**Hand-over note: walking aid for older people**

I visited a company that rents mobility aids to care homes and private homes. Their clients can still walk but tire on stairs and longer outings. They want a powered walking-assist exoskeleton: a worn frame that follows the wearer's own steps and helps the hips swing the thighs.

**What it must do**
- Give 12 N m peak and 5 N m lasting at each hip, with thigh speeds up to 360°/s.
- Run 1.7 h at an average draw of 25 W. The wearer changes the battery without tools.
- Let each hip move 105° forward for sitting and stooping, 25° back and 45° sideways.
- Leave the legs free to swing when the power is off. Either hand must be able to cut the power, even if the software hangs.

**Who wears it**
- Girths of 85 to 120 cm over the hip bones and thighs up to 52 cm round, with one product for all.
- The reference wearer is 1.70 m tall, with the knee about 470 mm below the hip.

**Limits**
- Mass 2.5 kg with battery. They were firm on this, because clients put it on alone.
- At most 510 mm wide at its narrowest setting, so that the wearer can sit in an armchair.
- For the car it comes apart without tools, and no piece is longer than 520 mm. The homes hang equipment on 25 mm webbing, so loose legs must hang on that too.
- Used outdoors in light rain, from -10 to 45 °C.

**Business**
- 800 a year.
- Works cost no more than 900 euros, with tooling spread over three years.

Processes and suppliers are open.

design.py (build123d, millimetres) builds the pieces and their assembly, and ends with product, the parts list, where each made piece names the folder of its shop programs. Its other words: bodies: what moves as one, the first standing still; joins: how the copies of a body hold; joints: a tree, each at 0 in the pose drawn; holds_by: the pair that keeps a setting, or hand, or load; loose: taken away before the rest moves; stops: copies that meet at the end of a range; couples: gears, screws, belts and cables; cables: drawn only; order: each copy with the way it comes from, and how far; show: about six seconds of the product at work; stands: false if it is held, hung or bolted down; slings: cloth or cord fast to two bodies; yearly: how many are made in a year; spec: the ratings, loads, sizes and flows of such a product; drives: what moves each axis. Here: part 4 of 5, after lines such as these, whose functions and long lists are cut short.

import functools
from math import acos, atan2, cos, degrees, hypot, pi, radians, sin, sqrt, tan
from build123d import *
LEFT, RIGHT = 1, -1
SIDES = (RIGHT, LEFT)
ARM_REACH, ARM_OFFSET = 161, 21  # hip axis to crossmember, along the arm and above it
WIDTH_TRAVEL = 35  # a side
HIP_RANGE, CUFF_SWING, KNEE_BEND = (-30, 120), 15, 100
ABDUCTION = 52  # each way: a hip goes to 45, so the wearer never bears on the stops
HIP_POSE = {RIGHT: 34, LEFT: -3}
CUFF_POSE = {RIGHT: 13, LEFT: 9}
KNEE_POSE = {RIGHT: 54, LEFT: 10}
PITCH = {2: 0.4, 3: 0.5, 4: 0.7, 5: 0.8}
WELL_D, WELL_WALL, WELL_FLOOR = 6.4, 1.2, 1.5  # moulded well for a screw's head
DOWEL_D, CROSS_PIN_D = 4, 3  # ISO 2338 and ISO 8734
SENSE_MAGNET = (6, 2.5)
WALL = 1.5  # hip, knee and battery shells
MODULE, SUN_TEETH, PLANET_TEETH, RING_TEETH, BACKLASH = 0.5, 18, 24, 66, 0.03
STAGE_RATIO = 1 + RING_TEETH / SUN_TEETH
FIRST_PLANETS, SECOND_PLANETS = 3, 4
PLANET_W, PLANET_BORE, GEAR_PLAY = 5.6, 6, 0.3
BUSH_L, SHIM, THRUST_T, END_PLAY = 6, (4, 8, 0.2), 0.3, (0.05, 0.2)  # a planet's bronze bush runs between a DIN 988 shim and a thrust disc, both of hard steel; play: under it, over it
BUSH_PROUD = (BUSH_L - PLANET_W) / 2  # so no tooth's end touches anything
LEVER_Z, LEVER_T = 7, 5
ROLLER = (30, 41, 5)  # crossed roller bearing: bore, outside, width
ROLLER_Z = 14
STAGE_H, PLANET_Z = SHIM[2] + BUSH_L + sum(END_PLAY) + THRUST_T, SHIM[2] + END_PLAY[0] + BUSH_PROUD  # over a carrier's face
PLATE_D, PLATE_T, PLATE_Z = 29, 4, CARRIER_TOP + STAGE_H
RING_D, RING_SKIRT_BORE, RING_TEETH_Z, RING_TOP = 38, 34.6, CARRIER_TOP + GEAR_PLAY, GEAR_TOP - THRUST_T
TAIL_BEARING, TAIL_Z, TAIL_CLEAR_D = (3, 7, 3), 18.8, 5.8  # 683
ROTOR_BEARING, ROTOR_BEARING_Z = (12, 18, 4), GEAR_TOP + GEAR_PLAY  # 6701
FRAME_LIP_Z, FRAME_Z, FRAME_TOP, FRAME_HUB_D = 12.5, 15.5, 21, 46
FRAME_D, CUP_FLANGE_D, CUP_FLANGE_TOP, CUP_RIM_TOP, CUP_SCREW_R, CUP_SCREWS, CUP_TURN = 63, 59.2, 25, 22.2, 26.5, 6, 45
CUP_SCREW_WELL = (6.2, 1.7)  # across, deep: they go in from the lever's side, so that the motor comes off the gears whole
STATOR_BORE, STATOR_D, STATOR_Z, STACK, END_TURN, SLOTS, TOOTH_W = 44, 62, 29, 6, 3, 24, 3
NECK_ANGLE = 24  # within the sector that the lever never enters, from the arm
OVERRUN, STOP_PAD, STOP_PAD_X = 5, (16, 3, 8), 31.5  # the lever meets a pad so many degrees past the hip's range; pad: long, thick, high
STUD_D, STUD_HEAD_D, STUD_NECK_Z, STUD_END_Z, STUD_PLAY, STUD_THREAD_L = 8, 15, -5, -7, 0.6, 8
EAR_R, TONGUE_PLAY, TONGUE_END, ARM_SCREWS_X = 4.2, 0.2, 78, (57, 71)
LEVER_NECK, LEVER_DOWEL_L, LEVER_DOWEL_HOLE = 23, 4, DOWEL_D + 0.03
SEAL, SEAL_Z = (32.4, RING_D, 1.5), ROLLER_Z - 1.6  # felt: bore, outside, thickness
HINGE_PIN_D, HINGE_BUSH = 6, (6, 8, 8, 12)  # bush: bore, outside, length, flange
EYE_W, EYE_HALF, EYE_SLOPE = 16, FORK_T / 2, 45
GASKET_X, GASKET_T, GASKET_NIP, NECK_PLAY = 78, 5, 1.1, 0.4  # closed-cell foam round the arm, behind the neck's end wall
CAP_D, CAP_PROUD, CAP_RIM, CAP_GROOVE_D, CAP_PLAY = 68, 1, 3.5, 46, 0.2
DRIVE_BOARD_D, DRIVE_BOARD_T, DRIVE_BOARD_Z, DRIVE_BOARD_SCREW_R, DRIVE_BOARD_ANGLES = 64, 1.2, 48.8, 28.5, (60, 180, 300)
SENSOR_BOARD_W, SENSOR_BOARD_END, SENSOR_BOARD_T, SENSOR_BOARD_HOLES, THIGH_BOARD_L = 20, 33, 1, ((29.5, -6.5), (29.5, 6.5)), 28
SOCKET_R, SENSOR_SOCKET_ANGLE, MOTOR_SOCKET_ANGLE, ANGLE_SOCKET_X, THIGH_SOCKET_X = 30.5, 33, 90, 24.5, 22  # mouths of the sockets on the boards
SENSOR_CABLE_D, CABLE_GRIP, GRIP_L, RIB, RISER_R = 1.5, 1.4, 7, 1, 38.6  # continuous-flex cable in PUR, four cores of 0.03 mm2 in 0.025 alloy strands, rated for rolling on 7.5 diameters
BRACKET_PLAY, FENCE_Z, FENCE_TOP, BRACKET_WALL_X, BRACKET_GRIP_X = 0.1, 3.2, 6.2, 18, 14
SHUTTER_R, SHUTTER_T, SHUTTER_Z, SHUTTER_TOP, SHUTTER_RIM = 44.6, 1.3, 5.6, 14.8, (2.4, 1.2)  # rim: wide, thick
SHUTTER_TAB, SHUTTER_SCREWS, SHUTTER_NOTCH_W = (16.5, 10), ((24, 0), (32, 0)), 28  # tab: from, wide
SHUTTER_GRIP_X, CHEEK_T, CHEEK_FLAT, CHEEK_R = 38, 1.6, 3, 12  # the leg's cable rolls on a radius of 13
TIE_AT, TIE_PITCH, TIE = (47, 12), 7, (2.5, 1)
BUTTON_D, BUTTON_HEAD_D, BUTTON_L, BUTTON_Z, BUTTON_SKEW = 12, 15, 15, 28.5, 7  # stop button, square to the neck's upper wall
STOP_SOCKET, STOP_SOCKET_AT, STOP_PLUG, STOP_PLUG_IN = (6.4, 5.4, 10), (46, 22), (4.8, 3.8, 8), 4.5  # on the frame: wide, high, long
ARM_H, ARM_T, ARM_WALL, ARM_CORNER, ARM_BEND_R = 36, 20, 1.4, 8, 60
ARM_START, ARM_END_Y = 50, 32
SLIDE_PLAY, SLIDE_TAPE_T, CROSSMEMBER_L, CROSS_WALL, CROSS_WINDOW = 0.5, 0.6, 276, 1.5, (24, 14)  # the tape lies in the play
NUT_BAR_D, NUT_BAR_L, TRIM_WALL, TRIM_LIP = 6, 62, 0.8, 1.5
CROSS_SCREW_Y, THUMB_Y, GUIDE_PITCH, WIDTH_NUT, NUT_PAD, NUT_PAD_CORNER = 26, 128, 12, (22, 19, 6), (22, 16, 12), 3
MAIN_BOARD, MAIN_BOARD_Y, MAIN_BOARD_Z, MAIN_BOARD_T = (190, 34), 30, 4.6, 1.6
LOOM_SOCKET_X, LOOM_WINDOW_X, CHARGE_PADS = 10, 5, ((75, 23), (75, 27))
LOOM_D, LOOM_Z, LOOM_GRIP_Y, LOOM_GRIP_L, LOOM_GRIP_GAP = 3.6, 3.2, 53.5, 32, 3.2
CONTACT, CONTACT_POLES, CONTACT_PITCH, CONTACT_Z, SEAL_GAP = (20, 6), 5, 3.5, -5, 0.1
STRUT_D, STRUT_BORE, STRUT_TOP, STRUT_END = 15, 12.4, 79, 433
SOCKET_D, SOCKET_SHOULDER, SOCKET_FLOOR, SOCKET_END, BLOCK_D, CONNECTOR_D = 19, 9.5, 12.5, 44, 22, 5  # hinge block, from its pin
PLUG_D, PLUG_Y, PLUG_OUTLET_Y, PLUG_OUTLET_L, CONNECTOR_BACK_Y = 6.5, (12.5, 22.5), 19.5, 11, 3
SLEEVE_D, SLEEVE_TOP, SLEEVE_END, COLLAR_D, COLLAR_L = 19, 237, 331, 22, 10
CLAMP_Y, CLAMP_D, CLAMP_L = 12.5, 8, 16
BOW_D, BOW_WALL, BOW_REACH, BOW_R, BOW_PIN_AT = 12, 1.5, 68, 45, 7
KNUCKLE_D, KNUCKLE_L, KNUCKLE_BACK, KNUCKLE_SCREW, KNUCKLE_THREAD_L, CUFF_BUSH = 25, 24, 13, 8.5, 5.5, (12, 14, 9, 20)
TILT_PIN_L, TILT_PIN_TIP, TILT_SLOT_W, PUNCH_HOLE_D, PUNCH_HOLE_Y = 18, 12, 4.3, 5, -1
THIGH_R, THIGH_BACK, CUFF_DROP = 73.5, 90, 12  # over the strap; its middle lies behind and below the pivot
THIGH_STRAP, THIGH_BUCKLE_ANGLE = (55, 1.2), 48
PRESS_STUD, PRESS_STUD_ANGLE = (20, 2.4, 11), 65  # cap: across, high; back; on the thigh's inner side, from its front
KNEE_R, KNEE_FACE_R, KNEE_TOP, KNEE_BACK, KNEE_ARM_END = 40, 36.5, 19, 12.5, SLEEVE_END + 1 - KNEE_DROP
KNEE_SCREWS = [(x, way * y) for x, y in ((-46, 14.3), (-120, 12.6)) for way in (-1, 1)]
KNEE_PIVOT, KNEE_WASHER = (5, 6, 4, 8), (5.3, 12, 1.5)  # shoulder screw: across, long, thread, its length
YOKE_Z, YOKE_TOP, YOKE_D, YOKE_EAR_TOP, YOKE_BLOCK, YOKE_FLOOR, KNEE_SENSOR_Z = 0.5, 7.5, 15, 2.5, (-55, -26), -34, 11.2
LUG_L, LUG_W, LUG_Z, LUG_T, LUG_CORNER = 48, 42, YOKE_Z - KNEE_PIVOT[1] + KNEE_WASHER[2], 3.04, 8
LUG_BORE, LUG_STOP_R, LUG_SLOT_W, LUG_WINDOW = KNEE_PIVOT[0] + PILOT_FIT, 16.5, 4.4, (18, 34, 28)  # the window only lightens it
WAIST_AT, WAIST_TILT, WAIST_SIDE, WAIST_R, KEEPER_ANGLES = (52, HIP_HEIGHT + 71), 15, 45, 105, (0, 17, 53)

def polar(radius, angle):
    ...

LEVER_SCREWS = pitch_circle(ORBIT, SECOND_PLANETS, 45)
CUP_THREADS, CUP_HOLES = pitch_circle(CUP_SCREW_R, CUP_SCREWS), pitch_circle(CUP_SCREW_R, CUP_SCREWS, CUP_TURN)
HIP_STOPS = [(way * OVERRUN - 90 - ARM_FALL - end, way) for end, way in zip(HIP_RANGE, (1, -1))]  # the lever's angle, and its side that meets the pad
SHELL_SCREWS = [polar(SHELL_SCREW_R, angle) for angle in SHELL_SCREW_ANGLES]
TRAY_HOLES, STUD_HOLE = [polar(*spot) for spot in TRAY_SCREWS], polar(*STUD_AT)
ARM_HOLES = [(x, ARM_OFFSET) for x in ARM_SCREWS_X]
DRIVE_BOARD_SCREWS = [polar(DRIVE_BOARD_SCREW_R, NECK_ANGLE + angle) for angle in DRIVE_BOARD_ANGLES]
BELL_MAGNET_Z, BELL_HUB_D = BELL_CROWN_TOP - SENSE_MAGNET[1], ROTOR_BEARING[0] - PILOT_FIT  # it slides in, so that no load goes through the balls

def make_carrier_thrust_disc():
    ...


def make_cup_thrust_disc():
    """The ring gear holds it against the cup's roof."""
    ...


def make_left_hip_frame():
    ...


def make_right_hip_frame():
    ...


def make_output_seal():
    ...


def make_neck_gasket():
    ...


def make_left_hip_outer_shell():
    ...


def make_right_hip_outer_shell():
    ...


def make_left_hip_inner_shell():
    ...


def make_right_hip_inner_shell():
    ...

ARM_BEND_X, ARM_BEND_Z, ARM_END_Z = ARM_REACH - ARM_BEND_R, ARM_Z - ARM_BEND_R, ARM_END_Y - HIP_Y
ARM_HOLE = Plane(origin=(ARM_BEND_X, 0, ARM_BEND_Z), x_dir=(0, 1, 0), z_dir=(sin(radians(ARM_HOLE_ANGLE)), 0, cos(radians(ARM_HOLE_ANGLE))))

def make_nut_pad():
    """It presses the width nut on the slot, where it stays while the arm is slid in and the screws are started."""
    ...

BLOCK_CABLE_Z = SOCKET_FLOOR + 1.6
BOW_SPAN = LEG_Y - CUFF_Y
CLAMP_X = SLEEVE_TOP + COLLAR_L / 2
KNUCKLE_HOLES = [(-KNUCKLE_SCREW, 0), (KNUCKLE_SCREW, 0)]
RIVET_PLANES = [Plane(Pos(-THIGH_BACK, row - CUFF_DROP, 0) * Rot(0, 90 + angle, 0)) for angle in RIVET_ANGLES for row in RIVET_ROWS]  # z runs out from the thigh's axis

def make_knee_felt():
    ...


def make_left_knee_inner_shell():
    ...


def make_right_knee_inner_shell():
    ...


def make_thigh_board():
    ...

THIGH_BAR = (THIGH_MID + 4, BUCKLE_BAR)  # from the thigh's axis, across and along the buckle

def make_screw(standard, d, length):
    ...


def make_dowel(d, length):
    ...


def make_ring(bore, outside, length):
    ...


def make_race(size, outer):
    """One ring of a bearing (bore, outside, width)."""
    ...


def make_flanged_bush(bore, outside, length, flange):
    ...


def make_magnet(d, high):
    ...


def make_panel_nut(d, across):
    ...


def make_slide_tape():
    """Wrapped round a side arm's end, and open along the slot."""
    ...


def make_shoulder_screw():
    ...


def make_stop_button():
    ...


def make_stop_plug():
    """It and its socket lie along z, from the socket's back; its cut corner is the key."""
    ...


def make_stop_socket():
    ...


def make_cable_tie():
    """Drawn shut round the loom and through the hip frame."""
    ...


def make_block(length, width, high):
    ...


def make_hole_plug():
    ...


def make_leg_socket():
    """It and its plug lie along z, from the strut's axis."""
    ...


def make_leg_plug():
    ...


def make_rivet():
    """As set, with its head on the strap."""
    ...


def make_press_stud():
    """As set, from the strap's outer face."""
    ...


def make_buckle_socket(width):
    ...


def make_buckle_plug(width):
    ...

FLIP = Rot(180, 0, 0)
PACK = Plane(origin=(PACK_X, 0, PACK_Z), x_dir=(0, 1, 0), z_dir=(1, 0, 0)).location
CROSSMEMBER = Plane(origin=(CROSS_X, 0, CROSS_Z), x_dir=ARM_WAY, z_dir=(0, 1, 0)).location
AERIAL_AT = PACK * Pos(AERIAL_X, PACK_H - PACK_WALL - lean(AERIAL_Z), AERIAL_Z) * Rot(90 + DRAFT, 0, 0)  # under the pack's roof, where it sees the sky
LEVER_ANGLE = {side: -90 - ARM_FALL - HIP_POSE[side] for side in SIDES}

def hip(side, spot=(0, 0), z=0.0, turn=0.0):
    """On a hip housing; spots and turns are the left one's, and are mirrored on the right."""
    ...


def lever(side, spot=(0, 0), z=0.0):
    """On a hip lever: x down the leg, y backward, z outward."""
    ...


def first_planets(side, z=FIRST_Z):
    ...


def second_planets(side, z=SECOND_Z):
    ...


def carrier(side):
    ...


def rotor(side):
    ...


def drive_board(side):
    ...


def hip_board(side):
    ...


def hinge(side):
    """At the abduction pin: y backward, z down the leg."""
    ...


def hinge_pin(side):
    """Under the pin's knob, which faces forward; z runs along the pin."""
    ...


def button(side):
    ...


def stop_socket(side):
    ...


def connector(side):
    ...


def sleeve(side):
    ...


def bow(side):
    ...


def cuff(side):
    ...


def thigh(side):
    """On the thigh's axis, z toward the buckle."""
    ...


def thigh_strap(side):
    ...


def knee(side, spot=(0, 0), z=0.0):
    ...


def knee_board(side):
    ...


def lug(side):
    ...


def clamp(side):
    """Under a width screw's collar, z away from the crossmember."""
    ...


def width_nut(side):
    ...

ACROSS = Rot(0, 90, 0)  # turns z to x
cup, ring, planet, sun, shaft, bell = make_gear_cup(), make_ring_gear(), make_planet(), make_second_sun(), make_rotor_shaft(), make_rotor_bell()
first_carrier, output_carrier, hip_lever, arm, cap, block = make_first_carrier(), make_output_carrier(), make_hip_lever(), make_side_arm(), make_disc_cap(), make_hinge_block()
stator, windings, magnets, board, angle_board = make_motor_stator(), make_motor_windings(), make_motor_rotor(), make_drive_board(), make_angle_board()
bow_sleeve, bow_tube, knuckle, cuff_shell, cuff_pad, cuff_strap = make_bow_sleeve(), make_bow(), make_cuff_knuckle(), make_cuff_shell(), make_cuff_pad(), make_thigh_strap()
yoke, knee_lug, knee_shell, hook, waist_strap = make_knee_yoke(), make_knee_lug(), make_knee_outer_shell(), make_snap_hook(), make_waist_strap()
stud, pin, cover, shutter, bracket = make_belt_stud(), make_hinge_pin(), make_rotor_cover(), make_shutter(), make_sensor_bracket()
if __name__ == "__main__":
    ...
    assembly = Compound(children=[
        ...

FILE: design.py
        *[width_nut(side) * Pos(0, 0, WIDTH_NUT[2]) * make_nut_pad() for side in SIDES],  # Nut pad
        *[clamp(side) * Pos(-GUIDE_PITCH, 0, 0) * make_screw("ISO4026", 4, 8) for side in SIDES],  # Width stop screw, nylon patch
        *[hip(side, (0, ARM_OFFSET)) * arm for side in SIDES],  # Side arm
        *[hip(side, (ARM_REACH, ARM_OFFSET), ARM_END_Z) * make_slide_tape() for side in SIDES],  # Slide tape
        *[hip(side, (0, ARM_OFFSET)) * ARM_HOLE.location * Pos(0, 0, ARM_BEND_R + ARM_T / 2) * make_hole_plug() for side in SIDES],  # Hole plug
        *[hip(side, spot, FRAME_Z - ARM_WALL) * FLIP * make_screw("ISO7380", 4, 6) for side in SIDES for spot in ARM_HOLES],  # Arm screw, thread lock
        hip(RIGHT) * make_right_hip_frame(),  # Right hip frame-1
        hip(LEFT) * make_left_hip_frame(),  # Left hip frame-1
        hip(RIGHT) * make_right_hip_outer_shell(),  # Right hip outer shell-1
        hip(LEFT) * make_left_hip_outer_shell(),  # Left hip outer shell-1
        hip(RIGHT) * make_right_hip_inner_shell(),  # Right hip inner shell-1
        hip(LEFT) * make_left_hip_inner_shell(),  # Left hip inner shell-1
        *[button(side) * Pos(0, 0, SEAL_GAP) * make_stop_button() for side in SIDES],  # Stop button
        *[button(side) * Pos(0, 0, -WALL) * FLIP * make_panel_nut(BUTTON_D, 14) for side in SIDES],  # Button nut
        *[stop_socket(side) * make_stop_socket() for side in SIDES],  # Button socket
        *[stop_socket(side) * make_stop_plug() for side in SIDES],  # Button plug
        *[hip(side, (GASKET_X, ARM_OFFSET)) * Plane.YZ.location * make_neck_gasket() for side in SIDES],  # Neck gasket
        *[hip(side, turn=NECK_ANGLE) * cover for side in SIDES],  # Rotor cover
        *[hip(side, TIE_AT, FRAME_Z) * make_cable_tie() for side in SIDES],  # Loom tie
        *[hip(side, spot, FRAME_Z) * FLIP * make_screw("TAPPING", 2.9, 16) for side in SIDES for spot in SHELL_SCREWS],  # Outer shell screw
        *[hip(side, spot, FRAME_Z - WELL_FLOOR) * FLIP * make_screw("ISO7380", 3, 6) for side in SIDES for spot in TRAY_HOLES],  # Inner shell screw, nylon patch
        *[hip(side, STUD_HOLE) * stud for side in SIDES],  # Belt stud
        *[hip(side, STUD_HOLE, STUD_END_Z) * FLIP * make_screw("ISO10642", 4, 20) for side in SIDES],  # Stud screw, thread lock
        *[knee(side, z=KNEE_TOP + CAP_PROUD) * cap for side in SIDES],  # Disc cap
        *[hip(side, z=LEVER_Z, turn=angle) * Pos(STOP_PAD_X, side * edge * (LEVER_NECK + STOP_PAD[1]) / 2, 0) * make_block(*STOP_PAD) for side in SIDES for angle, edge in HIP_STOPS],  # Stop buffer
        *[hip(side, turn=CUP_TURN) * cup for side in SIDES],  # Gear cup
        *[hip(side, spot, FRAME_Z + CUP_SCREW_WELL[1]) * FLIP * make_screw("ISO7380", 3, 8) for side in SIDES for spot in CUP_HOLES],  # Gear cup screw, thread lock
        *[hip(side) * ring for side in SIDES],  # Ring gear
        *[hip(side, z=RING_TOP) * make_cup_thrust_disc() for side in SIDES],  # Cup thrust disc
        *[hip(side) * stator for side in SIDES],  # Motor stator
        *[hip(side) * windings for side in SIDES],  # Motor windings
        *[rotor(side) * magnets for side in SIDES],  # Motor rotor
        *[rotor(side) * bell for side in SIDES],  # Rotor bell
        *[rotor(side) * shaft for side in SIDES],  # Rotor shaft
        *[hip(side, z=ROTOR_BEARING_Z) * make_race(ROTOR_BEARING, True) for side in SIDES],  # Rotor bearing outer ring
        *[hip(side, z=ROTOR_BEARING_Z) * make_race(ROTOR_BEARING, False) for side in SIDES],  # Rotor bearing inner ring
        *[hip(side, z=TAIL_Z) * make_race(TAIL_BEARING, True) for side in SIDES],  # Tail bearing outer ring
        *[hip(side, z=TAIL_Z) * make_race(TAIL_BEARING, False) for side in SIDES],  # Tail bearing inner ring
        *[carrier(side) * first_carrier for side in SIDES],  # First carrier
        *[carrier(side) * sun for side in SIDES],  # Second sun gear
        *[place * make_dowel(DOWEL_D, 10) for side in SIDES for place in first_planets(side, PLATE_Z)],  # First planet pin
        *[place * make_dowel(DOWEL_D, 18) for side in SIDES for place in second_planets(side, ROLLER_Z - LEVER_DOWEL_L)],  # Second planet pin
        *[place * planet for side in SIDES for place in first_planets(side) + second_planets(side)],  # Planet gear
        *[place * Pos(0, 0, -BUSH_PROUD) * make_ring(DOWEL_D + 0.03, PLANET_BORE, BUSH_L) for side in SIDES for place in first_planets(side) + second_planets(side)],  # Planet bush
        *[place * Pos(0, 0, -PLANET_Z) * make_ring(*SHIM) for side in SIDES for place in first_planets(side) + second_planets(side)],  # Planet thrust washer
        *[carrier(side) * Pos(0, 0, PLATE_Z - THRUST_T) * make_carrier_thrust_disc() for side in SIDES],  # Carrier thrust disc
        *[lever(side) * output_carrier for side in SIDES],  # Output carrier
        *[hip(side, z=ROLLER_Z) * make_race(ROLLER, True) for side in SIDES],  # Output bearing outer ring
        *[hip(side, z=ROLLER_Z) * make_race(ROLLER, False) for side in SIDES],  # Output bearing inner ring
        *[hip(side, z=SEAL_Z) * make_output_seal() for side in SIDES],  # Output seal
        *[lever(side) * hip_lever for side in SIDES],  # Hip lever
        *[lever(side, spot, LEVER_Z) * FLIP * make_screw("ISO10642", 3, 14) for side in SIDES for spot in LEVER_SCREWS],  # Lever screw, thread lock
        *[lever(side) * shutter for side in SIDES],  # Shutter
        *[lever(side, spot, SHUTTER_Z) * FLIP * make_screw("ISO7380", 3, 6) for side in SIDES for spot in SHUTTER_SCREWS],  # Shutter screw, nylon patch
        *[place * make_magnet(*SENSE_MAGNET) for side in SIDES for place in (hip(side, z=BELL_MAGNET_Z), hip(side, z=LEVER_Z))],  # Encoder magnet
        *[drive_board(side) * board for side in SIDES],  # Drive board with rotor encoder
        *[hip(side, spot, DRIVE_BOARD_Z + DRIVE_BOARD_T) * make_screw("TAPPING", 2.2, 6) for side in SIDES for spot in DRIVE_BOARD_SCREWS],  # Drive board screw
        *[hip_board(side) * angle_board for side in SIDES],  # Angle encoder board
        *[knee_board(side) * make_thigh_board() for side in SIDES],  # Thigh sensor board
        *[hip(side, turn=NECK_ANGLE) * bracket for side in SIDES],  # Sensor bracket
        *[hip_board(side) * Pos(x, y, 0) * FLIP * make_screw("ISO7045", 2, 16) for side in SIDES for x, y in SENSOR_BOARD_HOLES],  # Hip board screw, nylon patch
        *[knee_board(side) * Pos(x, y, 0) * FLIP * make_screw("ISO7045", 2, 5) for side in SIDES for x, y in SENSOR_BOARD_HOLES],  # Knee board screw, nylon patch
        *[hinge(side) * block for side in SIDES],  # Hinge block
        *[hinge(side) * Rot(90 * way, 0, 0) * Pos(0, 0, EYE_W / 2) * make_flanged_bush(*HINGE_BUSH) for side in SIDES for way in (-1, 1)],  # Hinge bush
        *[hinge_pin(side) * pin for side in SIDES],  # Hinge pin
        *[connector(side) * make_leg_socket() for side in SIDES],  # Leg socket
        *[connector(side) * make_leg_plug() for side in SIDES],  # Leg plug
        *[sleeve(side) * Pos(STRUT_TOP, 0, 0) * ACROSS * make_ring(STRUT_BORE, STRUT_D, STRUT_END - STRUT_TOP) for side in SIDES],  # Strut
        *[sleeve(side) * bow_sleeve for side in SIDES],  # Bow sleeve
        *[sleeve(side) * Pos(CLAMP_X, CLAMP_Y, CLAMP_L / 2) * make_screw("ISO4762", 4, CLAMP_L) for side in SIDES],  # Sleeve screw, thread lock
        *[bow(side) * bow_tube for side in SIDES],  # Bow
        *[bow(side) * Pos(-8, 0, BOW_PIN_AT) * ACROSS * make_dowel(CROSS_PIN_D, 16) for side in SIDES],  # Bow pin
        *[bow(side) * Pos(BOW_SPAN, 0, BOW_REACH + TILT_PIN_TIP - TILT_PIN_L) * make_dowel(DOWEL_D, TILT_PIN_L) for side in SIDES],  # Tilt pin
        *[cuff(side) * knuckle for side in SIDES],  # Cuff knuckle
        *[cuff(side) * Rot(turn, 0, 0) * Pos(0, 0, KNUCKLE_L / 2) * make_flanged_bush(*CUFF_BUSH) for side in SIDES for turn in (0, 180)],  # Cuff bush
        *[cuff(side) * cuff_shell for side in SIDES],  # Cuff shell
        *[cuff(side) * Pos(THIGH_R - THIGH_BACK + 0.05, y, 0) * Rot(0, -90, 0) * make_screw("ISO10642", 3, 8) for side in SIDES for y, _ in KNUCKLE_HOLES],  # Cuff screw, thread lock
        *[cuff(side) * cuff_pad for side in SIDES],  # Cuff pad
        *[thigh_strap(side) * cuff_strap for side in SIDES],  # Thigh strap
        *[cuff(side) * plane.location * Pos(0, 0, THIGH_R - THIGH_STRAP[1]) * make_rivet() for side in SIDES for plane in RIVET_PLANES],  # Cuff rivet
        *[thigh(side) * Rot(0, 180 - THIGH_BUCKLE_ANGLE + PRESS_STUD_ANGLE, 0) * Pos(0, 0, THIGH_R) * make_press_stud() for side in SIDES],  # Strap stud
        *[thigh(side) * Pos(0, 0, THIGH_BAR[0]) * Rot(0, 0, 180) * make_buckle_socket(THIGH_STRAP[0]) for side in SIDES],  # Thigh buckle socket
        *[thigh(side) * Pos(0, 0, THIGH_BAR[0]) * Rot(0, 0, 180) * make_buckle_plug(THIGH_STRAP[0]) for side in SIDES],  # Thigh buckle plug
        *[knee(side) * yoke for side in SIDES],  # Knee yoke
        *[knee(side, (-LUG_STOP_R, 0), LUG_Z) * make_dowel(DOWEL_D, 10) for side in SIDES],  # Knee stop pin
        *[knee(side, z=YOKE_Z) * FLIP * make_shoulder_screw() for side in SIDES],  # Lug screw, thread lock
        *[knee(side, z=LUG_Z) * FLIP * make_ring(*KNEE_WASHER) for side in SIDES],  # Lug washer
        *[lug(side) * knee_lug for side in SIDES],  # Knee lug
        *[knee(side, z=LUG_Z + LUG_T) * make_knee_felt() for side in SIDES],  # Knee felt
        *[knee(side) * knee_shell for side in SIDES],  # Knee outer shell
        knee(RIGHT) * make_right_knee_inner_shell(),  # Right knee inner shell-1
        knee(LEFT) * make_left_knee_inner_shell(),  # Left knee inner shell-1
        *[knee(side, spot, YOKE_Z - WELL_FLOOR) * FLIP * make_screw("TAPPING", 2.9, 9.5) for side in SIDES for spot in KNEE_SCREWS],  # Knee shell screw
    ])


# ---- The product
def made(folder, material, finish, **more):
    return {"folder": folder, "material": material, "finish": finish, **more}


def unit(name, material, finish, grams, **more):
    return {"bought": name, "material": material, "finish": finish, "grams": grams, **more}


def every(name, count):
    return [f"{name}-{k + 1}" for k in range(count)]


def own(side, name, count=1):
    """One side's copies of a piece that both sides have."""
    return every(name, 2 * count)[count * SIDES.index(side):][:count]


def one(side, name, index=0, count=1):
    return own(side, name, count)[index]


def named(side, text):
    return f"{'right' if side == RIGHT else 'left'} {text}"


def handed(side, name):
    return f"{named(side, name).capitalize()}-1"


def at(place, *spot):
    return [round(value, 3) for value in (place * Pos(*spot)).position]


def way(place, *direction):
    return [round(value, 5) for value in (place * Pos(*direction)).position - place.position]


def put(copies, place=None, direction=(0, 0, 1), travel=40, **more):
    step = {"put": [copies] if isinstance(copies, str) else copies, **more}
    return step | {"from": way(place, *direction), "travel": travel} if place else step


def group(name, steps, place, direction=(0, 0, 1), travel=40):
    return [{"group": name, "steps": steps}, put("@" + name, place, direction, travel)]


ALLOY, STRONG_ALLOY, GEAR_STEEL, SHELL = "aluminium 6061-T6", "aluminium 7075-T6", "case-hardening steel 16MnCr5", "PC-ABS"
BLACK, DARK, PALE, ANODISED, FOAM = "#1c1c1e plastic", "#2b2b2e plastic", "#e4e4e8 fabric", "#202022 anodised", "#2c2c32 fabric"
MOTOR = "frameless outer-rotor brushless motor 62 x 6, 24 slots 28 poles, 14.4 V 0.3 N m rated 0.8 N m peak 11 A, with thermistor"
PLANETS, OUT, IN, AHEAD, BACK = FIRST_PLANETS + SECOND_PLANETS, (0, 0, 1), (0, 0, -1), (1, 0, 0), (-1, 0, 0)
PIECES = {
    "Crossmember": made("crossmember", ALLOY, ANODISED),
    "Nut bar": made("nut_bar", ALLOY, "aluminium"),
    "Side arm": made("side_arm", ALLOY, ANODISED),
    "Width nut": made("width_nut", STRONG_ALLOY, "aluminium"),
    "Nut pad": made("nut_pad", "foam", FOAM),
    "Pack front shell": made("pack_front_shell", SHELL + " V0", DARK),
    "Pack rear shell": made("pack_rear_shell", SHELL + " V0", DARK),
    "Pack gasket": made("pack_gasket", "foam", FOAM),
    "Dock gasket": made("dock_gasket", "foam", FOAM),
    "Power and stop button keypad": made("keypad", "silicone", "#55565a plastic"),
    "Light guide": made("light_guide", "PC", "clear"),
    "Main board": made("main_board", "FR4", "green plastic"),
    "Battery case": made("battery_case", SHELL + " V0", DARK),
    "Battery lid": made("battery_lid", SHELL + " V0", DARK),
    "Cell holder": made("cell_holder", SHELL + " V0", BLACK),
    "Cell pad": made("cell_pad", "rubber EPDM", "black rubber"),
    "Cell tab": made("cell_tab", "nickel silver", "nickel silver"),  # nickel silver strip
    "Cell link": made("cell_link", "nickel silver", "nickel silver"),  # nickel silver strip
    "Cell bridge": made("cell_bridge", "nickel silver", "nickel silver"),  # nickel silver strip
    "Protection board": made("protection_board", "FR4", "green plastic"),
    "Lumbar plate": made("lumbar_plate", "PA6", BLACK),
    "Belt": made("belt", "fabric", "#202024 fabric"),
    "Belt pad": made("belt_pad", "foam", FOAM),
    "Belt plate": made("belt_plate", "PA6", BLACK),
    "Waist strap": made("waist_strap", "fabric", PALE),
    "Seat strap": made("seat_strap", "fabric", PALE),
    "Hanger strap": made("hanger_strap", "fabric", "#202024 fabric"),
    "Right shoulder strap": made("right_shoulder_strap", "fabric", PALE),
    "Left shoulder strap": made("left_shoulder_strap", "fabric", PALE),
    "Right hip frame": made("right_hip_frame", STRONG_ALLOY, "aluminium"),
    "Left hip frame": made("left_hip_frame", STRONG_ALLOY, "aluminium"),
    "Right hip outer shell": made("right_hip_outer_shell", SHELL, BLACK),
    "Left hip outer shell": made("left_hip_outer_shell", SHELL, BLACK),
    "Right hip inner shell": made("right_hip_inner_shell", SHELL, BLACK),
    "Left hip inner shell": made("left_hip_inner_shell", SHELL, BLACK),
    "Neck gasket": made("neck_gasket", "foam", FOAM),
    "Belt stud": made("belt_stud", STRONG_ALLOY, ANODISED),
    "Disc cap": made("disc_cap", SHELL, "#333338 plastic"),
    "Gear cup": made("gear_cup", ALLOY, "aluminium"),
    "Ring gear": made("ring_gear", "alloy steel 42CrMo4", "blackened steel"),
    "Planet gear": made("planet_gear", GEAR_STEEL, "steel"),
    "Second sun gear": made("second_sun_gear", GEAR_STEEL, "steel"),
    "Rotor shaft": made("rotor_shaft", GEAR_STEEL, "steel"),
    "Rotor bell": made("rotor_bell", STRONG_ALLOY, "aluminium"),
    "First carrier": made("first_carrier", STRONG_ALLOY, "aluminium"),
    "Carrier thrust disc": made("carrier_thrust_disc", "spring steel", "steel"),
    "Cup thrust disc": made("cup_thrust_disc", "spring steel", "steel"),
    "Output carrier": made("output_carrier", STRONG_ALLOY, "aluminium"),
    "Output seal": made("output_seal", "felt", "grey fabric"),
    "Hip lever": made("hip_lever", STRONG_ALLOY, ANODISED),
    "Rotor cover": made("rotor_cover", SHELL + " V0", BLACK),
    "Shutter": made("shutter", "acetal (POM)", BLACK),
    "Sensor bracket": made("sensor_bracket", SHELL, BLACK),
    "Drive board with rotor encoder": made("drive_board", "FR4", "green plastic"),
    "Angle encoder board": made("angle_board", "FR4", "green plastic"),
    "Thigh sensor board": made("thigh_board", "FR4", "green plastic"),
    "Hinge block": made("hinge_block", STRONG_ALLOY, ANODISED),
    "Bow sleeve": made("bow_sleeve", "aluminium A356", "#26262a paint"),
    "Bow": made("bow", ALLOY, ANODISED),
    "Cuff knuckle": made("cuff_knuckle", "aluminium 6063-T6", ANODISED),
    "Cuff shell": made("cuff_shell", "PA6-GF30", DARK),
    "Cuff pad": made("cuff_pad", "foam", FOAM),
    "Thigh strap": made("thigh_strap", "fabric", "#2e2e38 fabric"),
    "Knee yoke": made("knee_yoke", ALLOY, "aluminium"),
    "Knee lug": made("knee_lug", ALLOY, ANODISED),
    "Knee felt": made("knee_felt", "felt", "grey fabric"),
    "Knee outer shell": made("knee_outer_shell", SHELL, DARK),
    "Right knee inner shell": made("right_knee_inner_shell", SHELL, DARK),
    "Left knee inner shell": made("left_knee_inner_shell", SHELL, DARK),
    "Motor stator": unit(MOTOR, "electrical steel", "steel", 40),
    "Motor windings": unit(MOTOR, "copper", "copper", 30),
    "Motor rotor": unit(MOTOR, "steel", "blackened steel", 42),
    **{f"Output bearing {name} ring": unit("crossed roller bearing CRBT305 30 x 41 x 5", "bearing steel", "steel", grams) for name, grams in (("outer", 15), ("inner", 7))},
    **{f"Rotor bearing {name} ring": unit("thin section ball bearing 6701-2RS 12 x 18 x 4", "bearing steel", "steel", grams) for name, grams in (("outer", 2), ("inner", 1))},
    **{f"Tail bearing {name} ring": {"bought": "BEARING 683"} for name in ("outer", "inner")},
    "Planet bush": unit("sintered bronze bush 4 x 6 x 6, oil filled", "sintered bronze", "bronze", 0.6),
    "Planet thrust washer": unit("shim washer DIN 988 4 x 8 x 0.2, hard steel", "spring steel", "steel", 0.06),
    "Crossmember spacer": unit("aluminium spacer M3 x 3, plain, 6 across", ALLOY, "aluminium", 0.16),
    "Crossmember washer": unit("large washer ISO 7093 M3", "mild steel", "zinc steel", 0.35),
    "Socket cap": unit("tethered sealing cap for a 5.5 x 2.1 socket", "silicone", "black rubber", 0.3),
    "Cell insulator": unit("self-adhesive insulating ring for 18650, 7 x 18 x 1, fish paper", "card", "#3f6b55 plastic", 0.25),
    "Hinge bush": unit("flanged composite bush 6 x 8 x 8, flange 12", "mild steel strip with sintered bronze and PTFE lining", "tin-plated steel", 1.8),
    "Cuff bush": unit("flanged polymer plain bush 12 x 14 x 9", "acetal (POM)", "#3a3a3c plastic", 0.7),
    "Strut": unit("roll-wrapped carbon fibre tube 15 x 12.4, cut to 354", "carbon fibre composite", "#1a1a1c plastic", 31),
    "Stop buffer": unit("polyurethane buffer pad 16 x 8 x 3, 90 Shore A", "TPU", "black rubber", 0.45),
    "Edge trim": unit("oval rubber grommet for a 24 x 14 hole, panel 1.5", "rubber EPDM", "black rubber", 0.6),
    # A leg comes off for packing: its plug is unscrewed, and its hinge pin drawn. The plug doesn't reach a leg that is the wrong way round, and the drive doesn't start without it.
    "Hinge pin": unit("detent pin 6 x 28 with knob and spring ball, hardened and ground", "stainless steel 420", "steel", 9.5),
    "Leg socket": unit("M5 panel connector, 4 poles 1 A, with leads", "brass", "nickel", 1.5, threads=[{"male": True, "d": CONNECTOR_D, "pitch": 0.5, "from": [0, 0, PLUG_Y[0]], "to": [0, 0, PLUG_Y[0] + 4]}]),
    "Leg plug": unit("M5 angled cable connector, 4 poles 1 A, overmoulded", "TPE", "black rubber", 1.2, threads=[{"male": False, "d": CONNECTOR_D, "pitch": 0.5, "from": [0, 0, PLUG_Y[0]], "to": [0, 0, PLUG_Y[0] + 4.5]}]),
    "Cuff rivet": unit("semi-tubular strap rivet 3 x 6, large head 10, steel, grips 3.2", "mild steel", "blackened steel", 0.6, set=True),
    **{name: unit(f"hardened dowel pin {d} m6 x {length}, steel, ISO 8734", "hardened steel, 60 HRC", "ground steel", round(0.0061 * d * d * length, 1))
       for name, d, length in (("First planet pin", DOWEL_D, 10), ("Second planet pin", DOWEL_D, 18), ("Tilt pin", DOWEL_D, TILT_PIN_L))},
    "Lug screw, thread lock": unit("shoulder screw 5 x 6, M4, 12.9", "alloy steel 12.9", "blackened steel", 3.4, threads=[{"male": True, "d": 4, "pitch": PITCH[4], "from": [0, 0, -2], "to": [0, 0, -8]}]),
    "Lug washer": unit("nylon washer 5.3 x 12 x 1.5", "PA6", BLACK, 0.2),
    "Loom tie": unit("cable tie 2.5 x 100, nylon, 80 N", "PA6", BLACK, 0.15, flexible=True),
    "Slide tape": unit("self-adhesive UHMW-PE slide tape 0.6, cut to 101 x 92", "UHMW-PE", BLACK, 5.2),
    "Stop button": unit("sealed push button 12 mm, momentary, normally closed, 5 N, IP67, with potted leads of 100 mm", "PA6", "#c0281e plastic", 2.2, threads=[{"male": True, "d": BUTTON_D, "pitch": 0.75, "from": [0, 0, 0], "to": [0, 0, -9]}]),
    **{f"Button {name}": unit("sealed wire-to-wire connector, 2 poles 2.0 pitch, 1 A, keyed and latched", "PBT-GF30", BLACK, 0.4) for name in ("socket", "plug")},
    "Button nut": unit("panel nut M12 x 0.75", "brass", "nickel", 0.9, threads=[{"male": False, "d": BUTTON_D, "pitch": 0.75, "from": [0, 0, 0], "to": [0, 0, 2]}]),
    "Location aerial": unit("passive GNSS patch antenna 20 x 6 x 4, with lead and U.FL plug", "ceramic", "#c9b99a plastic", 2),
    "Hole plug": unit("snap-in hole plug 6", "PA6", "#0c0c0c plastic", 0.1, flexible=True),
    "Width screw": unit("star knob 25, M5x10 stud with nylon patch, DIN 6336", "zinc steel in a head of PA6", BLACK, 7.8, threads=[{"male": True, "d": 5, "pitch": PITCH[5], "from": [0, 0, 0], "to": [0, 0, -10]}]),
    "Encoder magnet": unit("diametrically magnetised disc magnet 6 x 2.5, NdFeB N35H, for on-axis encoders", "NdFeB", "nickel", 0.53),
    "Cell": unit("lithium-ion cell 18650, 3.6 V 3.5 Ah, 10 A, steel can", "mild steel", "#2f6db5 plastic", 49),
    "Dock contacts": unit("spring pin connector with sealing flange, 5 poles 3.5 pitch, 10 A", "PA6-GF30", BLACK, 2),
    "Battery contacts": unit("contact pad block, 5 poles 3.5 pitch, 10 A", "PA6-GF30", BLACK, 2),
    "Charging socket": {"bought": "JACK 5.5x2.1"},
    "Socket nut": unit("panel nut M8 x 1", "brass", "nickel", 0.9, threads=[{"male": False, "d": 8, "pitch": 1, "from": [0, 0, 0], "to": [0, 0, 2]}]),
    **{f"Waist buckle {name}": unit("side release buckle 38, with a ladder lock in each half", "acetal (POM)", BLACK, 6) for name in ("socket", "plug")},
    **{f"Thigh buckle {name}": unit("side release buckle 55, with ladder lock", "acetal (POM)", DARK, 9) for name in ("socket", "plug")},
    "Waist keeper": unit("webbing keeper loop 38", "acetal (POM)", BLACK, 1),
    "Seat keeper": unit("webbing keeper loop 25", "acetal (POM)", BLACK, 0.7),
    "Seat ladder lock": unit("sew-on ladder lock 25", "acetal (POM)", BLACK, 2),
    "Eyelet": unit("eyelet 8 with washer", "brass", "blackened steel", 0.6),
    "Strap stud": unit("press stud 20, cap and post", "brass", "blackened steel", 1.4),
    "Snap hook": unit("swivel snap hook 38, with ladder lock", "acetal (POM)", BLACK, 4),
    **{name: {"bought": size} for name, size in {
        "Dock magnet": "MAGNET 12x3", "Battery magnet": "MAGNET 12x3", "Insert": "INSERT M3x4",
        "Pack screw": "TAPPING 2.9x9.5", "Knee shell screw": "TAPPING 2.9x9.5", "Outer shell screw": "TAPPING 2.9x16", "Main board screw": "TAPPING 2.2x6.5", "Drive board screw": "TAPPING 2.2x6", "Protection board screw": "TAPPING 2.2x5",
        "Crossmember screw, nylon patch": "ISO7380 M3x10", "Nut bar screw, nylon patch": "ISO7380 M3x6", "Inner shell screw, nylon patch": "ISO7380 M3x6", "Shutter screw, nylon patch": "ISO7380 M3x6", "Lumbar screw, nylon patch": "ISO10642 M3x8",
        "Hip board screw, nylon patch": "ISO7045 M2x16", "Knee board screw, nylon patch": "ISO7045 M2x5",
        "Cuff screw, thread lock": "ISO10642 M3x8", "Gear cup screw, thread lock": "ISO7380 M3x8", "Lever screw, thread lock": "ISO10642 M3x14", "Stud screw, thread lock": "ISO10642 M4x20",
        "Arm screw, thread lock": "ISO7380 M4x6", "Sleeve screw, thread lock": "ISO4762 M4x16", "Width stop screw, nylon patch": "ISO4026 M4x8",
        "Knee stop pin": "ISO2338 4x10", "Bow pin": "ISO2338 3x16"}.items()},
}

def side_bodies(side):
    mine = lambda *names: [copy for name in names for copy in (own(side, name) if isinstance(name, str) else own(side, *name))]
    shims = own(side, "Planet thrust washer", PLANETS)
    bodies = {
        "arm": mine("Side arm", "Slide tape", "Hole plug", "Loom tie", "Rotor cover", "Stop button", "Button nut", "Button socket", "Button plug", "Neck gasket", ("Arm screw, thread lock", 2), ("Outer shell screw", 3), ("Inner shell screw, nylon patch", 3), "Belt stud", "Stud screw, thread lock", "Output seal", ("Stop buffer", 2), "Gear cup", ("Gear cup screw, thread lock", CUP_SCREWS),
                    "Ring gear", "Cup thrust disc", "Motor stator", "Motor windings", "Rotor bearing outer ring", "Output bearing outer ring", "Drive board with rotor encoder", ("Drive board screw", 3), "Sensor bracket", "Angle encoder board", ("Hip board screw, nylon patch", 2))
        + [handed(side, name) for name in ("hip frame", "hip outer shell", "hip inner shell")],
        "hip lever": mine("Hip lever", "Output carrier", "Output bearing inner ring", "Tail bearing outer ring", ("Second planet pin", SECOND_PLANETS), ("Lever screw, thread lock", SECOND_PLANETS), "Shutter", ("Shutter screw, nylon patch", 2), "Hinge pin")
        + [one(side, "Encoder magnet", 1, 2), *shims[FIRST_PLANETS:]],
        "thigh link": mine("Hinge block", ("Hinge bush", 2), "Leg socket", "Leg plug", "Strut", "Bow sleeve", "Sleeve screw, thread lock", "Bow", "Bow pin", "Tilt pin", "Knee yoke", "Knee stop pin", "Lug screw, thread lock", "Lug washer", "Thigh sensor board", "Knee outer shell", ("Knee shell screw", 4), ("Knee board screw, nylon patch", 2))
        + [handed(side, "knee inner shell"), one(side, "Disc cap")],
        "cuff": mine("Cuff knuckle", ("Cuff bush", 2), "Cuff shell", ("Cuff screw, thread lock", 2), ("Cuff rivet", len(RIVET_PLANES)), "Cuff pad", "Thigh strap", "Strap stud", "Thigh buckle socket", "Thigh buckle plug"),
        "knee lug": mine("Knee lug", "Knee felt"),
        "belt plate": mine("Belt plate"),
        "rotor": mine("Rotor bell", "Rotor shaft", "Motor rotor", "Rotor bearing inner ring", "Tail bearing inner ring") + [one(side, "Encoder magnet", 0, 2)],
        "first carrier": mine("First carrier", "Carrier thrust disc", "Second sun gear", ("First planet pin", FIRST_PLANETS)) + shims[:FIRST_PLANETS],
        **{f"planet {k + 1}": [one(side, "Planet gear", k, PLANETS), one(side, "Planet bush", k, PLANETS)] for k in range(PLANETS)},
    }
    return {named(side, name): copies for name, copies in bodies.items()}


def side_joins(side):
    frame, first = handed(side, "hip frame"), lambda name: one(side, name)
    pairs = [("Hole plug", "Side arm", "snap"), ("Slide tape", "Side arm", "glue"), ("Neck gasket", "Side arm", "glue"), ("Nut pad", "Width nut", "glue"), ("Ring gear", "Gear cup", "glue"), ("Motor stator", "Gear cup", "glue"), ("Rotor bearing outer ring", "Gear cup", "glue"), ("Rotor bearing inner ring", "Rotor bell", "glue"),
             ("Rotor shaft", "Rotor bell", "press"), ("Motor rotor", "Rotor bell", "glue"), ("Tail bearing outer ring", "Output carrier", "press"), ("Second sun gear", "First carrier", "glue"), ("Carrier thrust disc", "First carrier", "glue"), ("Hinge pin", "Hip lever", "snap"),
             ("Leg socket", "Hinge block", "glue"), ("Strut", "Hinge block", "glue"), ("Strut", "Knee yoke", "glue"), ("Bow", "Bow sleeve", "glue"), ("Bow pin", "Bow", "press"), ("Tilt pin", "Bow", "press"),
             ("Bow sleeve", "Strut", "clamp"),  # 1.5 N m, with carbon paste; loosened, it slides up the strut to set the cuff's height once for a wearer
             ("Knee stop pin", "Knee yoke", "press"), ("Disc cap", "Knee outer shell", "snap"), ("Knee felt", "Knee lug", "glue"),
             ("Cuff pad", "Thigh strap", "glue"), ("Strap stud", "Thigh strap", "crimp"), ("Thigh strap", "Thigh buckle socket", "sew"),
             ("Thigh strap", "Thigh buckle plug", "tie")]  # its ladder lock holds the strap where the wearer sets it
    return [
        *[[first(a), first(b), how] for a, b, how in pairs],
        # Pins and bushes are sold oversize for a reamed hole, and are drawn at their nominal size
        *[[copy, first(seat), "press"] for name, count, seat in (("First planet pin", FIRST_PLANETS, "First carrier"), ("Second planet pin", SECOND_PLANETS, "Output carrier"), ("Hinge bush", 2, "Hinge block"), ("Cuff bush", 2, "Cuff knuckle")) for copy in own(side, name, count)],
        *[[bush, gear, "press"] for bush, gear in zip(own(side, "Planet bush", PLANETS), own(side, "Planet gear", PLANETS))],
        *[[buffer, frame, "glue"] for buffer in own(side, "Stop buffer", 2)],
        *[[first(name), frame, "glue"] for name in ("Output bearing outer ring", "Output seal", "Side arm", "Button socket")], [first("Loom tie"), frame, "tie"],
        *[[rivet, first("Cuff shell"), "stake"] for rivet in own(side, "Cuff rivet", len(RIVET_PLANES))],
        *[[magnet, first(seat), "glue"] for magnet, seat in zip(own(side, "Encoder magnet", 2), ("Rotor bell", "Hip lever"))],
        [first("Belt plate"), "Belt-1", "sew"], [first("Waist strap"), "Belt-1", "sew"],
        *[[keeper, first("Waist strap"), how] for keeper, how in zip(own(side, "Waist keeper", len(KEEPER_ANGLES)), ("sew", "clamp", "clamp"))],  # the front two pinch the doubled strap, and are pushed back as the belt is drawn in
        *[join for hook, eyelet in zip(own(side, "Snap hook", 2), own(side, "Eyelet", 2)) for join in ([hook, eyelet, "linked"], [eyelet, "Belt-1", "crimp"])],
        *[[hook, handed(side, "shoulder strap"), how] for hook, how in zip(own(side, "Snap hook", 2), ("tie", "sew"))],  # the front hook's ladder lock holds the strap's length
    ]


SIDEWAYS = [0, -1, 0]  # turning about it lifts the thigh


def side_joints(side):
    name = lambda text: named(side, text)
    pivot = lambda joint, on, moves, place, **more: {"name": name(joint), "type": "hinge", "on": name(on), "moves": name(moves), "at": at(place, 0, 0, 0), "axis": SIDEWAYS, **more}
    return [
        {"name": name("width"), "type": "slide", "on": "frame", "moves": name("arm"), "at": at(CROSSMEMBER, 0, 0, side * THUMB_Y), "axis": [0, side, 0], "range": [0, WIDTH_TRAVEL], "holds_by": [one(side, "Width nut"), one(side, "Side arm")]},
        {"name": name("belt track"), "type": "slide", "on": name("arm"), "moves": name("belt plate"), "at": at(hip(side), STUD_HOLE[0], side * STUD_HOLE[1], STUD_NECK_Z), "axis": [-1, 0, 0], "range": [0, WIDTH_TRAVEL], "holds_by": "load"},  # free: the belt draws it back as the frame is set wider
        pivot("hip", "arm", "hip lever", hip(side, z=ROLLER_Z + ROLLER[2] / 2), range=[end - HIP_POSE[side] for end in HIP_RANGE]),
        pivot("abduction", "hip lever", "thigh link", hinge(side), axis=way(hinge(side), 0, -side, 0), range=[-ABDUCTION, ABDUCTION], holds_by="load"),  # free: the wearer's thigh moves it
        pivot("cuff tilt", "thigh link", "cuff", cuff(side), range=[-CUFF_SWING - CUFF_POSE[side], CUFF_SWING - CUFF_POSE[side]], holds_by="load"),  # free: the wearer's thigh moves it
        pivot("knee", "thigh link", "knee lug", knee(side, z=LUG_Z + LUG_T / 2), axis=[0, 1, 0], range=[-KNEE_POSE[side], KNEE_BEND - KNEE_POSE[side]], holds_by=[one(side, "Knee felt"), one(side, "Knee yoke")]),
        pivot("rotor", "arm", "rotor", hip(side, z=ROTOR_BEARING_Z + ROTOR_BEARING[2] / 2)),
        pivot("first carrier", "arm", "first carrier", hip(side, z=PLATE_Z)),
        *[pivot(f"planet {k + 1}", "first carrier" if k < FIRST_PLANETS else "hip lever", f"planet {k + 1}", place * Pos(0, 0, PLANET_W / 2)) for k, place in enumerate(first_planets(side) + second_planets(side))],
    ]


def side_stops(side):
    meeting = (("width", 0, "Side arm", "Width screw"), ("width", 1, "Side arm", "Width stop screw, nylon patch"),
               *[(joint, end, *pair) for joint, *pair in (("abduction", "Hinge block", "Hip lever"), ("cuff tilt", "Cuff knuckle", "Tilt pin"), ("knee", "Knee lug", "Knee stop pin")) for end in (0, 1)])
    ranges = {joint["name"]: joint.get("range") for joint in side_joints(side)}
    return [{"joint": named(side, joint), "at": ranges[named(side, joint)][end], "between": [one(side, name) for name in pair]} for joint, end, *pair in meeting]


def side_couples(side):
    gears, name = own(side, "Planet gear", PLANETS), lambda text: named(side, text)
    return [
        {"follows": name("first carrier"), "drive": name("hip"), "ratio": STAGE_RATIO, "between": [one(side, "Second sun gear"), gears[-1]], "planet": True},
        {"follows": name("rotor"), "drive": name("first carrier"), "ratio": STAGE_RATIO, "between": [one(side, "Rotor shaft"), gears[0]], "planet": True},
        *[{"follows": name(f"planet {k + 1}"), "drive": name("first carrier" if k < FIRST_PLANETS else "hip"), "ratio": -RING_TEETH / PLANET_TEETH, "between": [gear, one(side, "Ring gear")], "planet": True} for k, gear in enumerate(gears)],
    ]


def cuff_steps(side):
    first, here = lambda name: one(side, name), cuff(side)
    return [
        put(first("Cuff knuckle")), *[put(bush, here, direction, 12) for bush, direction in zip(own(side, "Cuff bush", 2), (OUT, IN))],
        put(first("Cuff shell"), here, BACK, 20), put(own(side, "Cuff screw, thread lock", 2), here, BACK, 12),
    ]


def leg_steps(side):
    first, pod, down = lambda name: one(side, name), knee(side), sleeve(side)
    return [
        put(first("Hinge block")), *[put(bush, hinge(side), (0, end, 0), 10) for bush, end in zip(own(side, "Hinge bush", 2), (1, -1))],
        put(first("Leg socket"), connector(side), OUT, 10), put(first("Strut"), down, AHEAD),
        *group(named(side, "bow"), [put(first("Bow sleeve")), put(first("Bow"), bow(side), OUT, 25), put(first("Bow pin"), bow(side), AHEAD, 20)], down, AHEAD, STRUT_END - SLEEVE_TOP + 5),
        put(first("Sleeve screw, thread lock"), down, OUT, 20),
        *group(named(side, "knee"), [
            put(first("Knee yoke")), put(first("Knee stop pin"), pod, IN, 15), *group(named(side, "lug"), [put(first("Knee lug")), put(first("Knee felt"), pod, OUT, 12)], pod, IN, 25),
            put(first("Lug washer"), pod, IN, 10), put(first("Lug screw, thread lock"), pod, IN, 20), put(first("Thigh sensor board"), pod, OUT, 10), put(own(side, "Knee board screw, nylon patch", 2), pod, OUT, 10)], down, AHEAD),
        put(first("Knee outer shell"), pod, OUT, 25), put(handed(side, "knee inner shell"), pod, IN, 25), put(own(side, "Knee shell screw", 4), pod, IN, 25), put(first("Disc cap"), pod, OUT, 12),
        *group(named(side, "cuff"), cuff_steps(side), bow(side), AHEAD, 30), put(first("Tilt pin"), bow(side), OUT, 25),
    ]


def drive_steps(side):
    first, name, axis = lambda text: one(side, text), lambda text: named(side, text), hip(side)
    rings = lambda bearing: [first(f"{bearing} bearing outer ring"), first(f"{bearing} bearing inner ring")]
    gears = [group(name(f"planet {k + 1}"), [put(gear), put(bush, axis, OUT, 8)], axis, OUT, 12) for k, (gear, bush) in enumerate(zip(own(side, "Planet gear", PLANETS), own(side, "Planet bush", PLANETS)))]
    shims = own(side, "Planet thrust washer", PLANETS)
    return [
        put(handed(side, "hip frame")), put(own(side, "Stop buffer", 2), axis, IN, 10),
        *group(name("output"), [put(first("Output carrier")), put(rings("Output"), axis, IN, 8), put(rings("Tail"), axis, OUT, 6), put(own(side, "Second planet pin", SECOND_PLANETS), axis, OUT, 15)], axis, OUT, 15),
        # Teeth, pins and thrust faces are greased for life as they go in: 1.5 g of synthetic lithium gear grease, NLGI 1, -40 to 130 C.
        put(shims[FIRST_PLANETS:], axis, OUT, 8), *[step for steps in gears[FIRST_PLANETS:] for step in steps],
        *group(name("first carrier"), [put(first("First carrier")), put(first("Second sun gear"), axis, IN, 6), put(own(side, "First planet pin", FIRST_PLANETS), axis, OUT, 6), put(first("Carrier thrust disc"), axis, IN, 8)], axis, OUT, 12),
        put(shims[:FIRST_PLANETS], axis, OUT, 8), *[step for steps in gears[:FIRST_PLANETS] for step in steps],
        *group(name("cup"), [put(first("Gear cup")), put(rings("Rotor"), axis, IN, 28), put(first("Cup thrust disc"), axis, IN, 24), put(first("Ring gear"), axis, IN, 24)], axis, OUT, 25),
        put(own(side, "Gear cup screw, thread lock", CUP_SCREWS), axis, IN, 12),
        put([first("Motor stator"), first("Motor windings")], axis, OUT, 22),
        *group(name("rotor"), [put(first("Rotor bell")), put(first("Rotor shaft"), axis, IN, 8), put(first("Motor rotor"), axis, IN, 8), put(one(side, "Encoder magnet", 0, 2), axis, OUT, 5)], axis, OUT, 28),
        *group(name("side arm"), [put(first("Side arm")), put(first("Neck gasket"), axis, BACK, 35)], axis, AHEAD),
        put(own(side, "Arm screw, thread lock", 2), axis, IN, 12), put(first("Hole plug"), hip(side, (0, ARM_OFFSET)) * ARM_HOLE.location, OUT, 6),
        put(first("Slide tape"), axis, IN, CROSSMEMBER_L / 2), put(first("Loom tie"), in_place="tied"), put(first("Button socket"), axis, OUT, 15),
        put(first("Rotor cover"), axis, OUT, 30), put(first("Drive board with rotor encoder"), axis, OUT, 8), put(own(side, "Drive board screw", 3), axis, OUT, 10),
        # All sockets now lie in the open, and their plugs go in with dielectric grease; the stop button's leads reach theirs while the outer shell lies beside the drive.
        put(first("Button plug"), stop_socket(side), OUT, 8),
        *group(name("outer shell"), [put(handed(side, "hip outer shell")), put(first("Stop button"), button(side), OUT, 20), put(first("Button nut"), button(side), IN, 16)], axis),
        put(own(side, "Outer shell screw", 3), axis, IN, 18),
        put(first("Output seal"), axis, IN, 8), put(first("Hip lever"), axis, IN, 14), put(own(side, "Lever screw, thread lock", SECOND_PLANETS), axis, IN, 18), put(one(side, "Encoder magnet", 1, 2), axis, IN, 6),
        put(first("Shutter"), axis, IN, 14), put(own(side, "Shutter screw, nylon patch", 2), axis, IN, 10),
        put(first("Sensor bracket"), axis, IN, 14), put(first("Angle encoder board"), axis, IN, 8), put(own(side, "Hip board screw, nylon patch", 2), axis, IN, 20),
        put(handed(side, "hip inner shell"), axis, IN, 20), put(own(side, "Inner shell screw, nylon patch", 3), axis, IN, 22),
        *group(name("width nut"), [put(first("Width nut")), put(first("Nut pad"), width_nut(side), OUT, 5)], axis, IN, THUMB_Y - ARM_END_Y + 15),
    ]


def side_order(side):
    first = lambda name: one(side, name)
    return [
        *group(named(side, "drive"), drive_steps(side), hip(side), OUT, CROSSMEMBER_L / 2 - ARM_END_Y + 5), *[put(first(screw), clamp(side), OUT, 12) for screw in ("Width stop screw, nylon patch", "Width screw")],
        *group(named(side, "leg"), leg_steps(side), sleeve(side), AHEAD, 20), put(first("Hinge pin"), hinge_pin(side), IN, 34),
        put(first("Leg plug"), connector(side), OUT, 8),
    ]


def strap_order(side):
    first = lambda name: one(side, name)
    return [put(first("Thigh strap"), in_place="threaded"), *[put(rivet, cuff(side) * plane.location, IN, 8) for rivet, plane in zip(own(side, "Cuff rivet", len(RIVET_PLANES)), RIVET_PLANES)],
            put(first("Strap stud"), along=first("Thigh strap")), put([first("Thigh buckle socket"), first("Thigh buckle plug")], along=first("Thigh strap")), put(first("Cuff pad"), cuff(side), BACK, 30),
            put(first("Belt stud"), hip(side), IN, 28), put(first("Stud screw, thread lock"), hip(side), IN, 32)]


def cable(d, finish, *runs):
    """Through runs (body, place, corners); a corner (x, y, z) is rounded to three diameters and more, or to its fourth number."""
    corners = [(body, (place * Pos(*spot[:3])).position) for body, place, spots in runs for spot in spots]
    radii = [(*spot, 3.1 * d)[3] for *_, spots in runs for spot in spots]
    heading = lambda a, b: (b[1] - a[1]).normalized()
    stations = [(*corners[0], heading(*corners[:2]))]
    for before, (body, corner), after, radius in zip(corners, corners[1:], corners[2:], radii[1:]):
        into, out_of = heading(before, (body, corner)), heading((body, corner), after)
        back = radius * tan(radians(into.get_angle(out_of)) / 2)
        stations += [(body, corner - into * back, into), (body, corner + out_of * back, out_of)]
    stations.append((*corners[-1], heading(*corners[-2:])))
    return {"d": d, "finish": finish, "through": [[body, [round(value, 2) for value in spot], [round(value, 4) for value in direction]] for body, spot, direction in stations]}


def side_cables(side):
    arm, link, under = named(side, "arm"), named(side, "thigh link"), DRIVE_BOARD_Z - 1.3
    mine = lambda spots: [(x, side * y, *rest) for x, y, *rest in spots]
    neck, lane, low, loop_z = hip(side, turn=NECK_ANGLE), ARM_OFFSET - 12.5, FRAME_TOP + LOOM_D / 2, FENCE_Z + SENSOR_CABLE_D / 2  # the lane passes the width nut
    bend = lambda angle: (ARM_BEND_X + (ARM_BEND_R + 2) * sin(radians(angle)), lane, ARM_BEND_Z + (ARM_BEND_R + 2) * cos(radians(angle)))
    riser = lambda angle, foot: [(*polar(r, angle), z) for r, z in ((SOCKET_R, under - 0.2), (RISER_R, under - 0.2), (RISER_R, foot))]
    sheath_end = lambda y, z: (TIE_AT[0] - 2, TIE_AT[1] + y, low + z)
    fence = SENSOR_BOARD_W / 2 + BRACKET_PLAY + WELL_WALL + CABLE_GRIP / 2
    roll = (SHUTTER_GRIP_X - fence) / 2
    fold = -3 - (HIP_RANGE[1] + OVERRUN - HIP_POSE[side]) * fence / (fence + SHUTTER_GRIP_X)  # where the rolling loop turns, from the lever
    wrap = (LEVER_ANGLE[side] + fold - NECK_ANGLE + 90) / 4  # a quarter of its way round the fence
    plug_z, (plug_x, plug_y) = FRAME_TOP + STOP_SOCKET[1] / 2, STOP_SOCKET_AT
    plug_end = plug_y + STOP_SOCKET[2] - STOP_PLUG_IN + STOP_PLUG[2]
    return [
        cable(LOOM_D, "black rubber", ("frame", PACK, [(side * LOOM_SOCKET_X, y, LOOM_Z) for y in (MAIN_BOARD_Y + MAIN_BOARD[1] / 2, 57)]),
              ("frame", PACK, [(side * LOOM_WINDOW_X, y, z) for y, z in ((65.5, 8.5), (84, 1))]),
              (arm, hip(side), mine([(ARM_REACH, lane, ARM_END_Z + 30), *[bend(angle) for angle in (75, 45, 15)], (TONGUE_END, TIE_AT[1], low), sheath_end(0, 0)]))),
        *[cable(d, colour, (arm, hip(side), mine([sheath_end(-0.3 * side * pole, 0), (*polar(40.4, NECK_ANGLE - 6 - 0.6 * side * pole), low)])), (arm, neck, [(38, -pole, under), (SOCKET_R, -pole, under)]))
          for pole, d, colour in ((-3, 1.15, "red rubber"), (-1, 1.15, "black rubber"), (1, 0.7, "yellow rubber"), (3, 0.7, "green rubber"))],
        *[cable(0.7, "white rubber", (arm, hip(side), mine([sheath_end(pole / 2, 1), (42 + pole / 2, TIE_AT[1] + pole / 2, low + 1), (42 + pole / 2, 16.5, plug_z), (plug_x + pole, plug_y - 2, plug_z), (plug_x + pole, plug_y, plug_z)]))) for pole in (-1, 1)],
        *[cable(0.7, "white rubber", (arm, hip(side) * Pos(pole, 0, 0), mine([(plug_x, plug_end, plug_z), (plug_x, plug_end + 2.6, plug_z), (plug_x, plug_end + 2, 36), (44, -8, 36), (44, -8, 30), (42.5, 16, 29)])),
                (arm, button(side), [(side * pole, 0, -BUTTON_L - 4), (side * pole, 0, -BUTTON_L)])) for pole in (-1, 1)],  # the button's service loop
        *[cable(1.4, colour, (arm, neck * Rot(0, 0, -MOTOR_SOCKET_ANGLE) * Pos(0, 5 - 2 * k), [(SOCKET_R - 1, 0, under), (37.6, 0, under - 0.6), (38.4, 0, STATOR_Z - END_TURN), (28, 0, STATOR_Z - END_TURN)]))
          for k, colour in {0: "white rubber", 1: "white rubber", 3: "yellow rubber", 4: "green rubber", 5: "blue rubber"}.items()],
        cable(SENSOR_CABLE_D, "grey rubber", (arm, neck, mine([*riser(SENSOR_SOCKET_ANGLE, 6), (RISER_R, 0, 6), (ANGLE_SOCKET_X, 0, 6)]))),
        cable(SENSOR_CABLE_D, "grey rubber", (arm, neck, mine([*riser(-SENSOR_SOCKET_ANGLE, loop_z), (BRACKET_WALL_X + 3, -fence, loop_z), *[(*polar(fence / cos(radians(wrap)), k * wrap - 90), loop_z, fence - 0.5) for k in (1, 3)]])),
              (arm, lever(side) * Rot(0, 0, side * fold), mine([(fence, -roll, loop_z, roll - 0.3)])),
              (named(side, "hip lever"), lever(side) * Rot(0, 0, side * fold), mine([(SHUTTER_GRIP_X, -roll, loop_z, roll - 0.3)])),
              (named(side, "hip lever"), lever(side), mine([(SHUTTER_GRIP_X, SHUTTER_GRIP_X * tan(radians(fold / 2)), loop_z, SHUTTER_GRIP_X), (SHUTTER_GRIP_X, 6.3, loop_z), (41.4, 10, 8.3), (47, 16, 9)])),
              (link, hinge(side), [(0, PLUG_OUTLET_Y, z) for z in (-4, BLOCK_CABLE_Z - PLUG_OUTLET_L)])),
        cable(SENSOR_CABLE_D, "grey rubber", (link, hinge(side), [(0, y, BLOCK_CABLE_Z) for y in (CONNECTOR_BACK_Y, -3.3)]), (link, knee(side), [(YOKE_FLOOR, 0, 4), (YOKE_FLOOR + 8, 0, 9.6), (-THIGH_SOCKET_X, 0, 9.6)])),
    ]


BATTERY = ["Battery case-1", "Battery lid-1", *every("Cell", 4), *every("Cell tab", 2), *every("Cell link", 2), "Cell bridge-1", "Protection board-1", "Battery contacts-1", *every("Battery magnet", 2),
           "Cell holder-1", *every("Cell insulator", 4), *every("Cell pad", 2), *every("Protection board screw", 2)]
ORDER = [
    put("Crossmember-1"), put("Edge trim-1", CROSSMEMBER, BACK, 6), put("Nut bar-1", CROSSMEMBER, OUT, (CROSSMEMBER_L + NUT_BAR_L) / 2 + 5), put("Nut bar screw, nylon patch-1", PACK, OUT, 10),
    *[put(one(side, "Pack gasket"), hip(side), OUT, 45) for side in SIDES],
    *[step for side in SIDES for step in side_order(side)],
    *group("pack front", [put("Pack front shell-1"), put(every("Insert", 4), PACK, OUT, 6), put("Location aerial-1", AERIAL_AT, OUT, 5)], PACK),
    put(every("Crossmember spacer", 2), PACK, OUT, 8), put(every("Crossmember washer", 2), PACK, OUT, 6), put(every("Crossmember screw, nylon patch", 2), PACK, OUT, 16),
    # The aerial's lead of 150 mm is plugged on the board's open side while the rear shell lies beside the front one.
    *group("pack rear", [put("Pack rear shell-1"), put(every("Dock magnet", 2), PACK, IN, 6), put("Power and stop button keypad-1", PACK, OUT, 18), put("Light guide-1", PACK, OUT, 18),
                         put("Charging socket-1", PACK, IN, 16), put("Socket nut-1", PACK, OUT, 16), put("Socket cap-1", PACK, IN, 8), put("Dock gasket-1", PACK, OUT, 16),
                         *group("main board", [put("Main board-1"), put("Dock contacts-1", PACK, IN, 6)], PACK, OUT, 18), put(every("Main board screw", 6), PACK, OUT, 12)], PACK, IN),
    put(every("Pack screw", 4), PACK, OUT, 20),
    *group("belt", [put("Lumbar plate-1"), put("Belt-1", PACK), *[put(eyelet, along="Belt-1") for eyelet in every("Eyelet", 4)], *[put(one(side, "Belt plate"), hip(side), OUT, 10) for side in SIDES],
                    *[put(one(side, "Seat ladder lock"), hip(side), OUT, 10) for side in SIDES], put("Hanger strap-1", PACK, (0, -1, 0)), put("Seat strap-1", in_place="threaded"),
                    *[put(keeper, along="Seat strap-1") for keeper in every("Seat keeper", 2)], *[put(strap, in_place="threaded") for strap in every("Waist strap", 2)],
                    *[put(keeper, along=one(side, "Waist strap")) for side in SIDES for keeper in own(side, "Waist keeper", len(KEEPER_ANGLES))],
                    put("Waist buckle socket-1", along="Waist strap-1"), put("Waist buckle plug-1", along="Waist strap-2"), put("Belt pad-1", PACK)], PACK, OUT, 200),
    put(every("Lumbar screw, nylon patch", 4), PACK, OUT, 20),
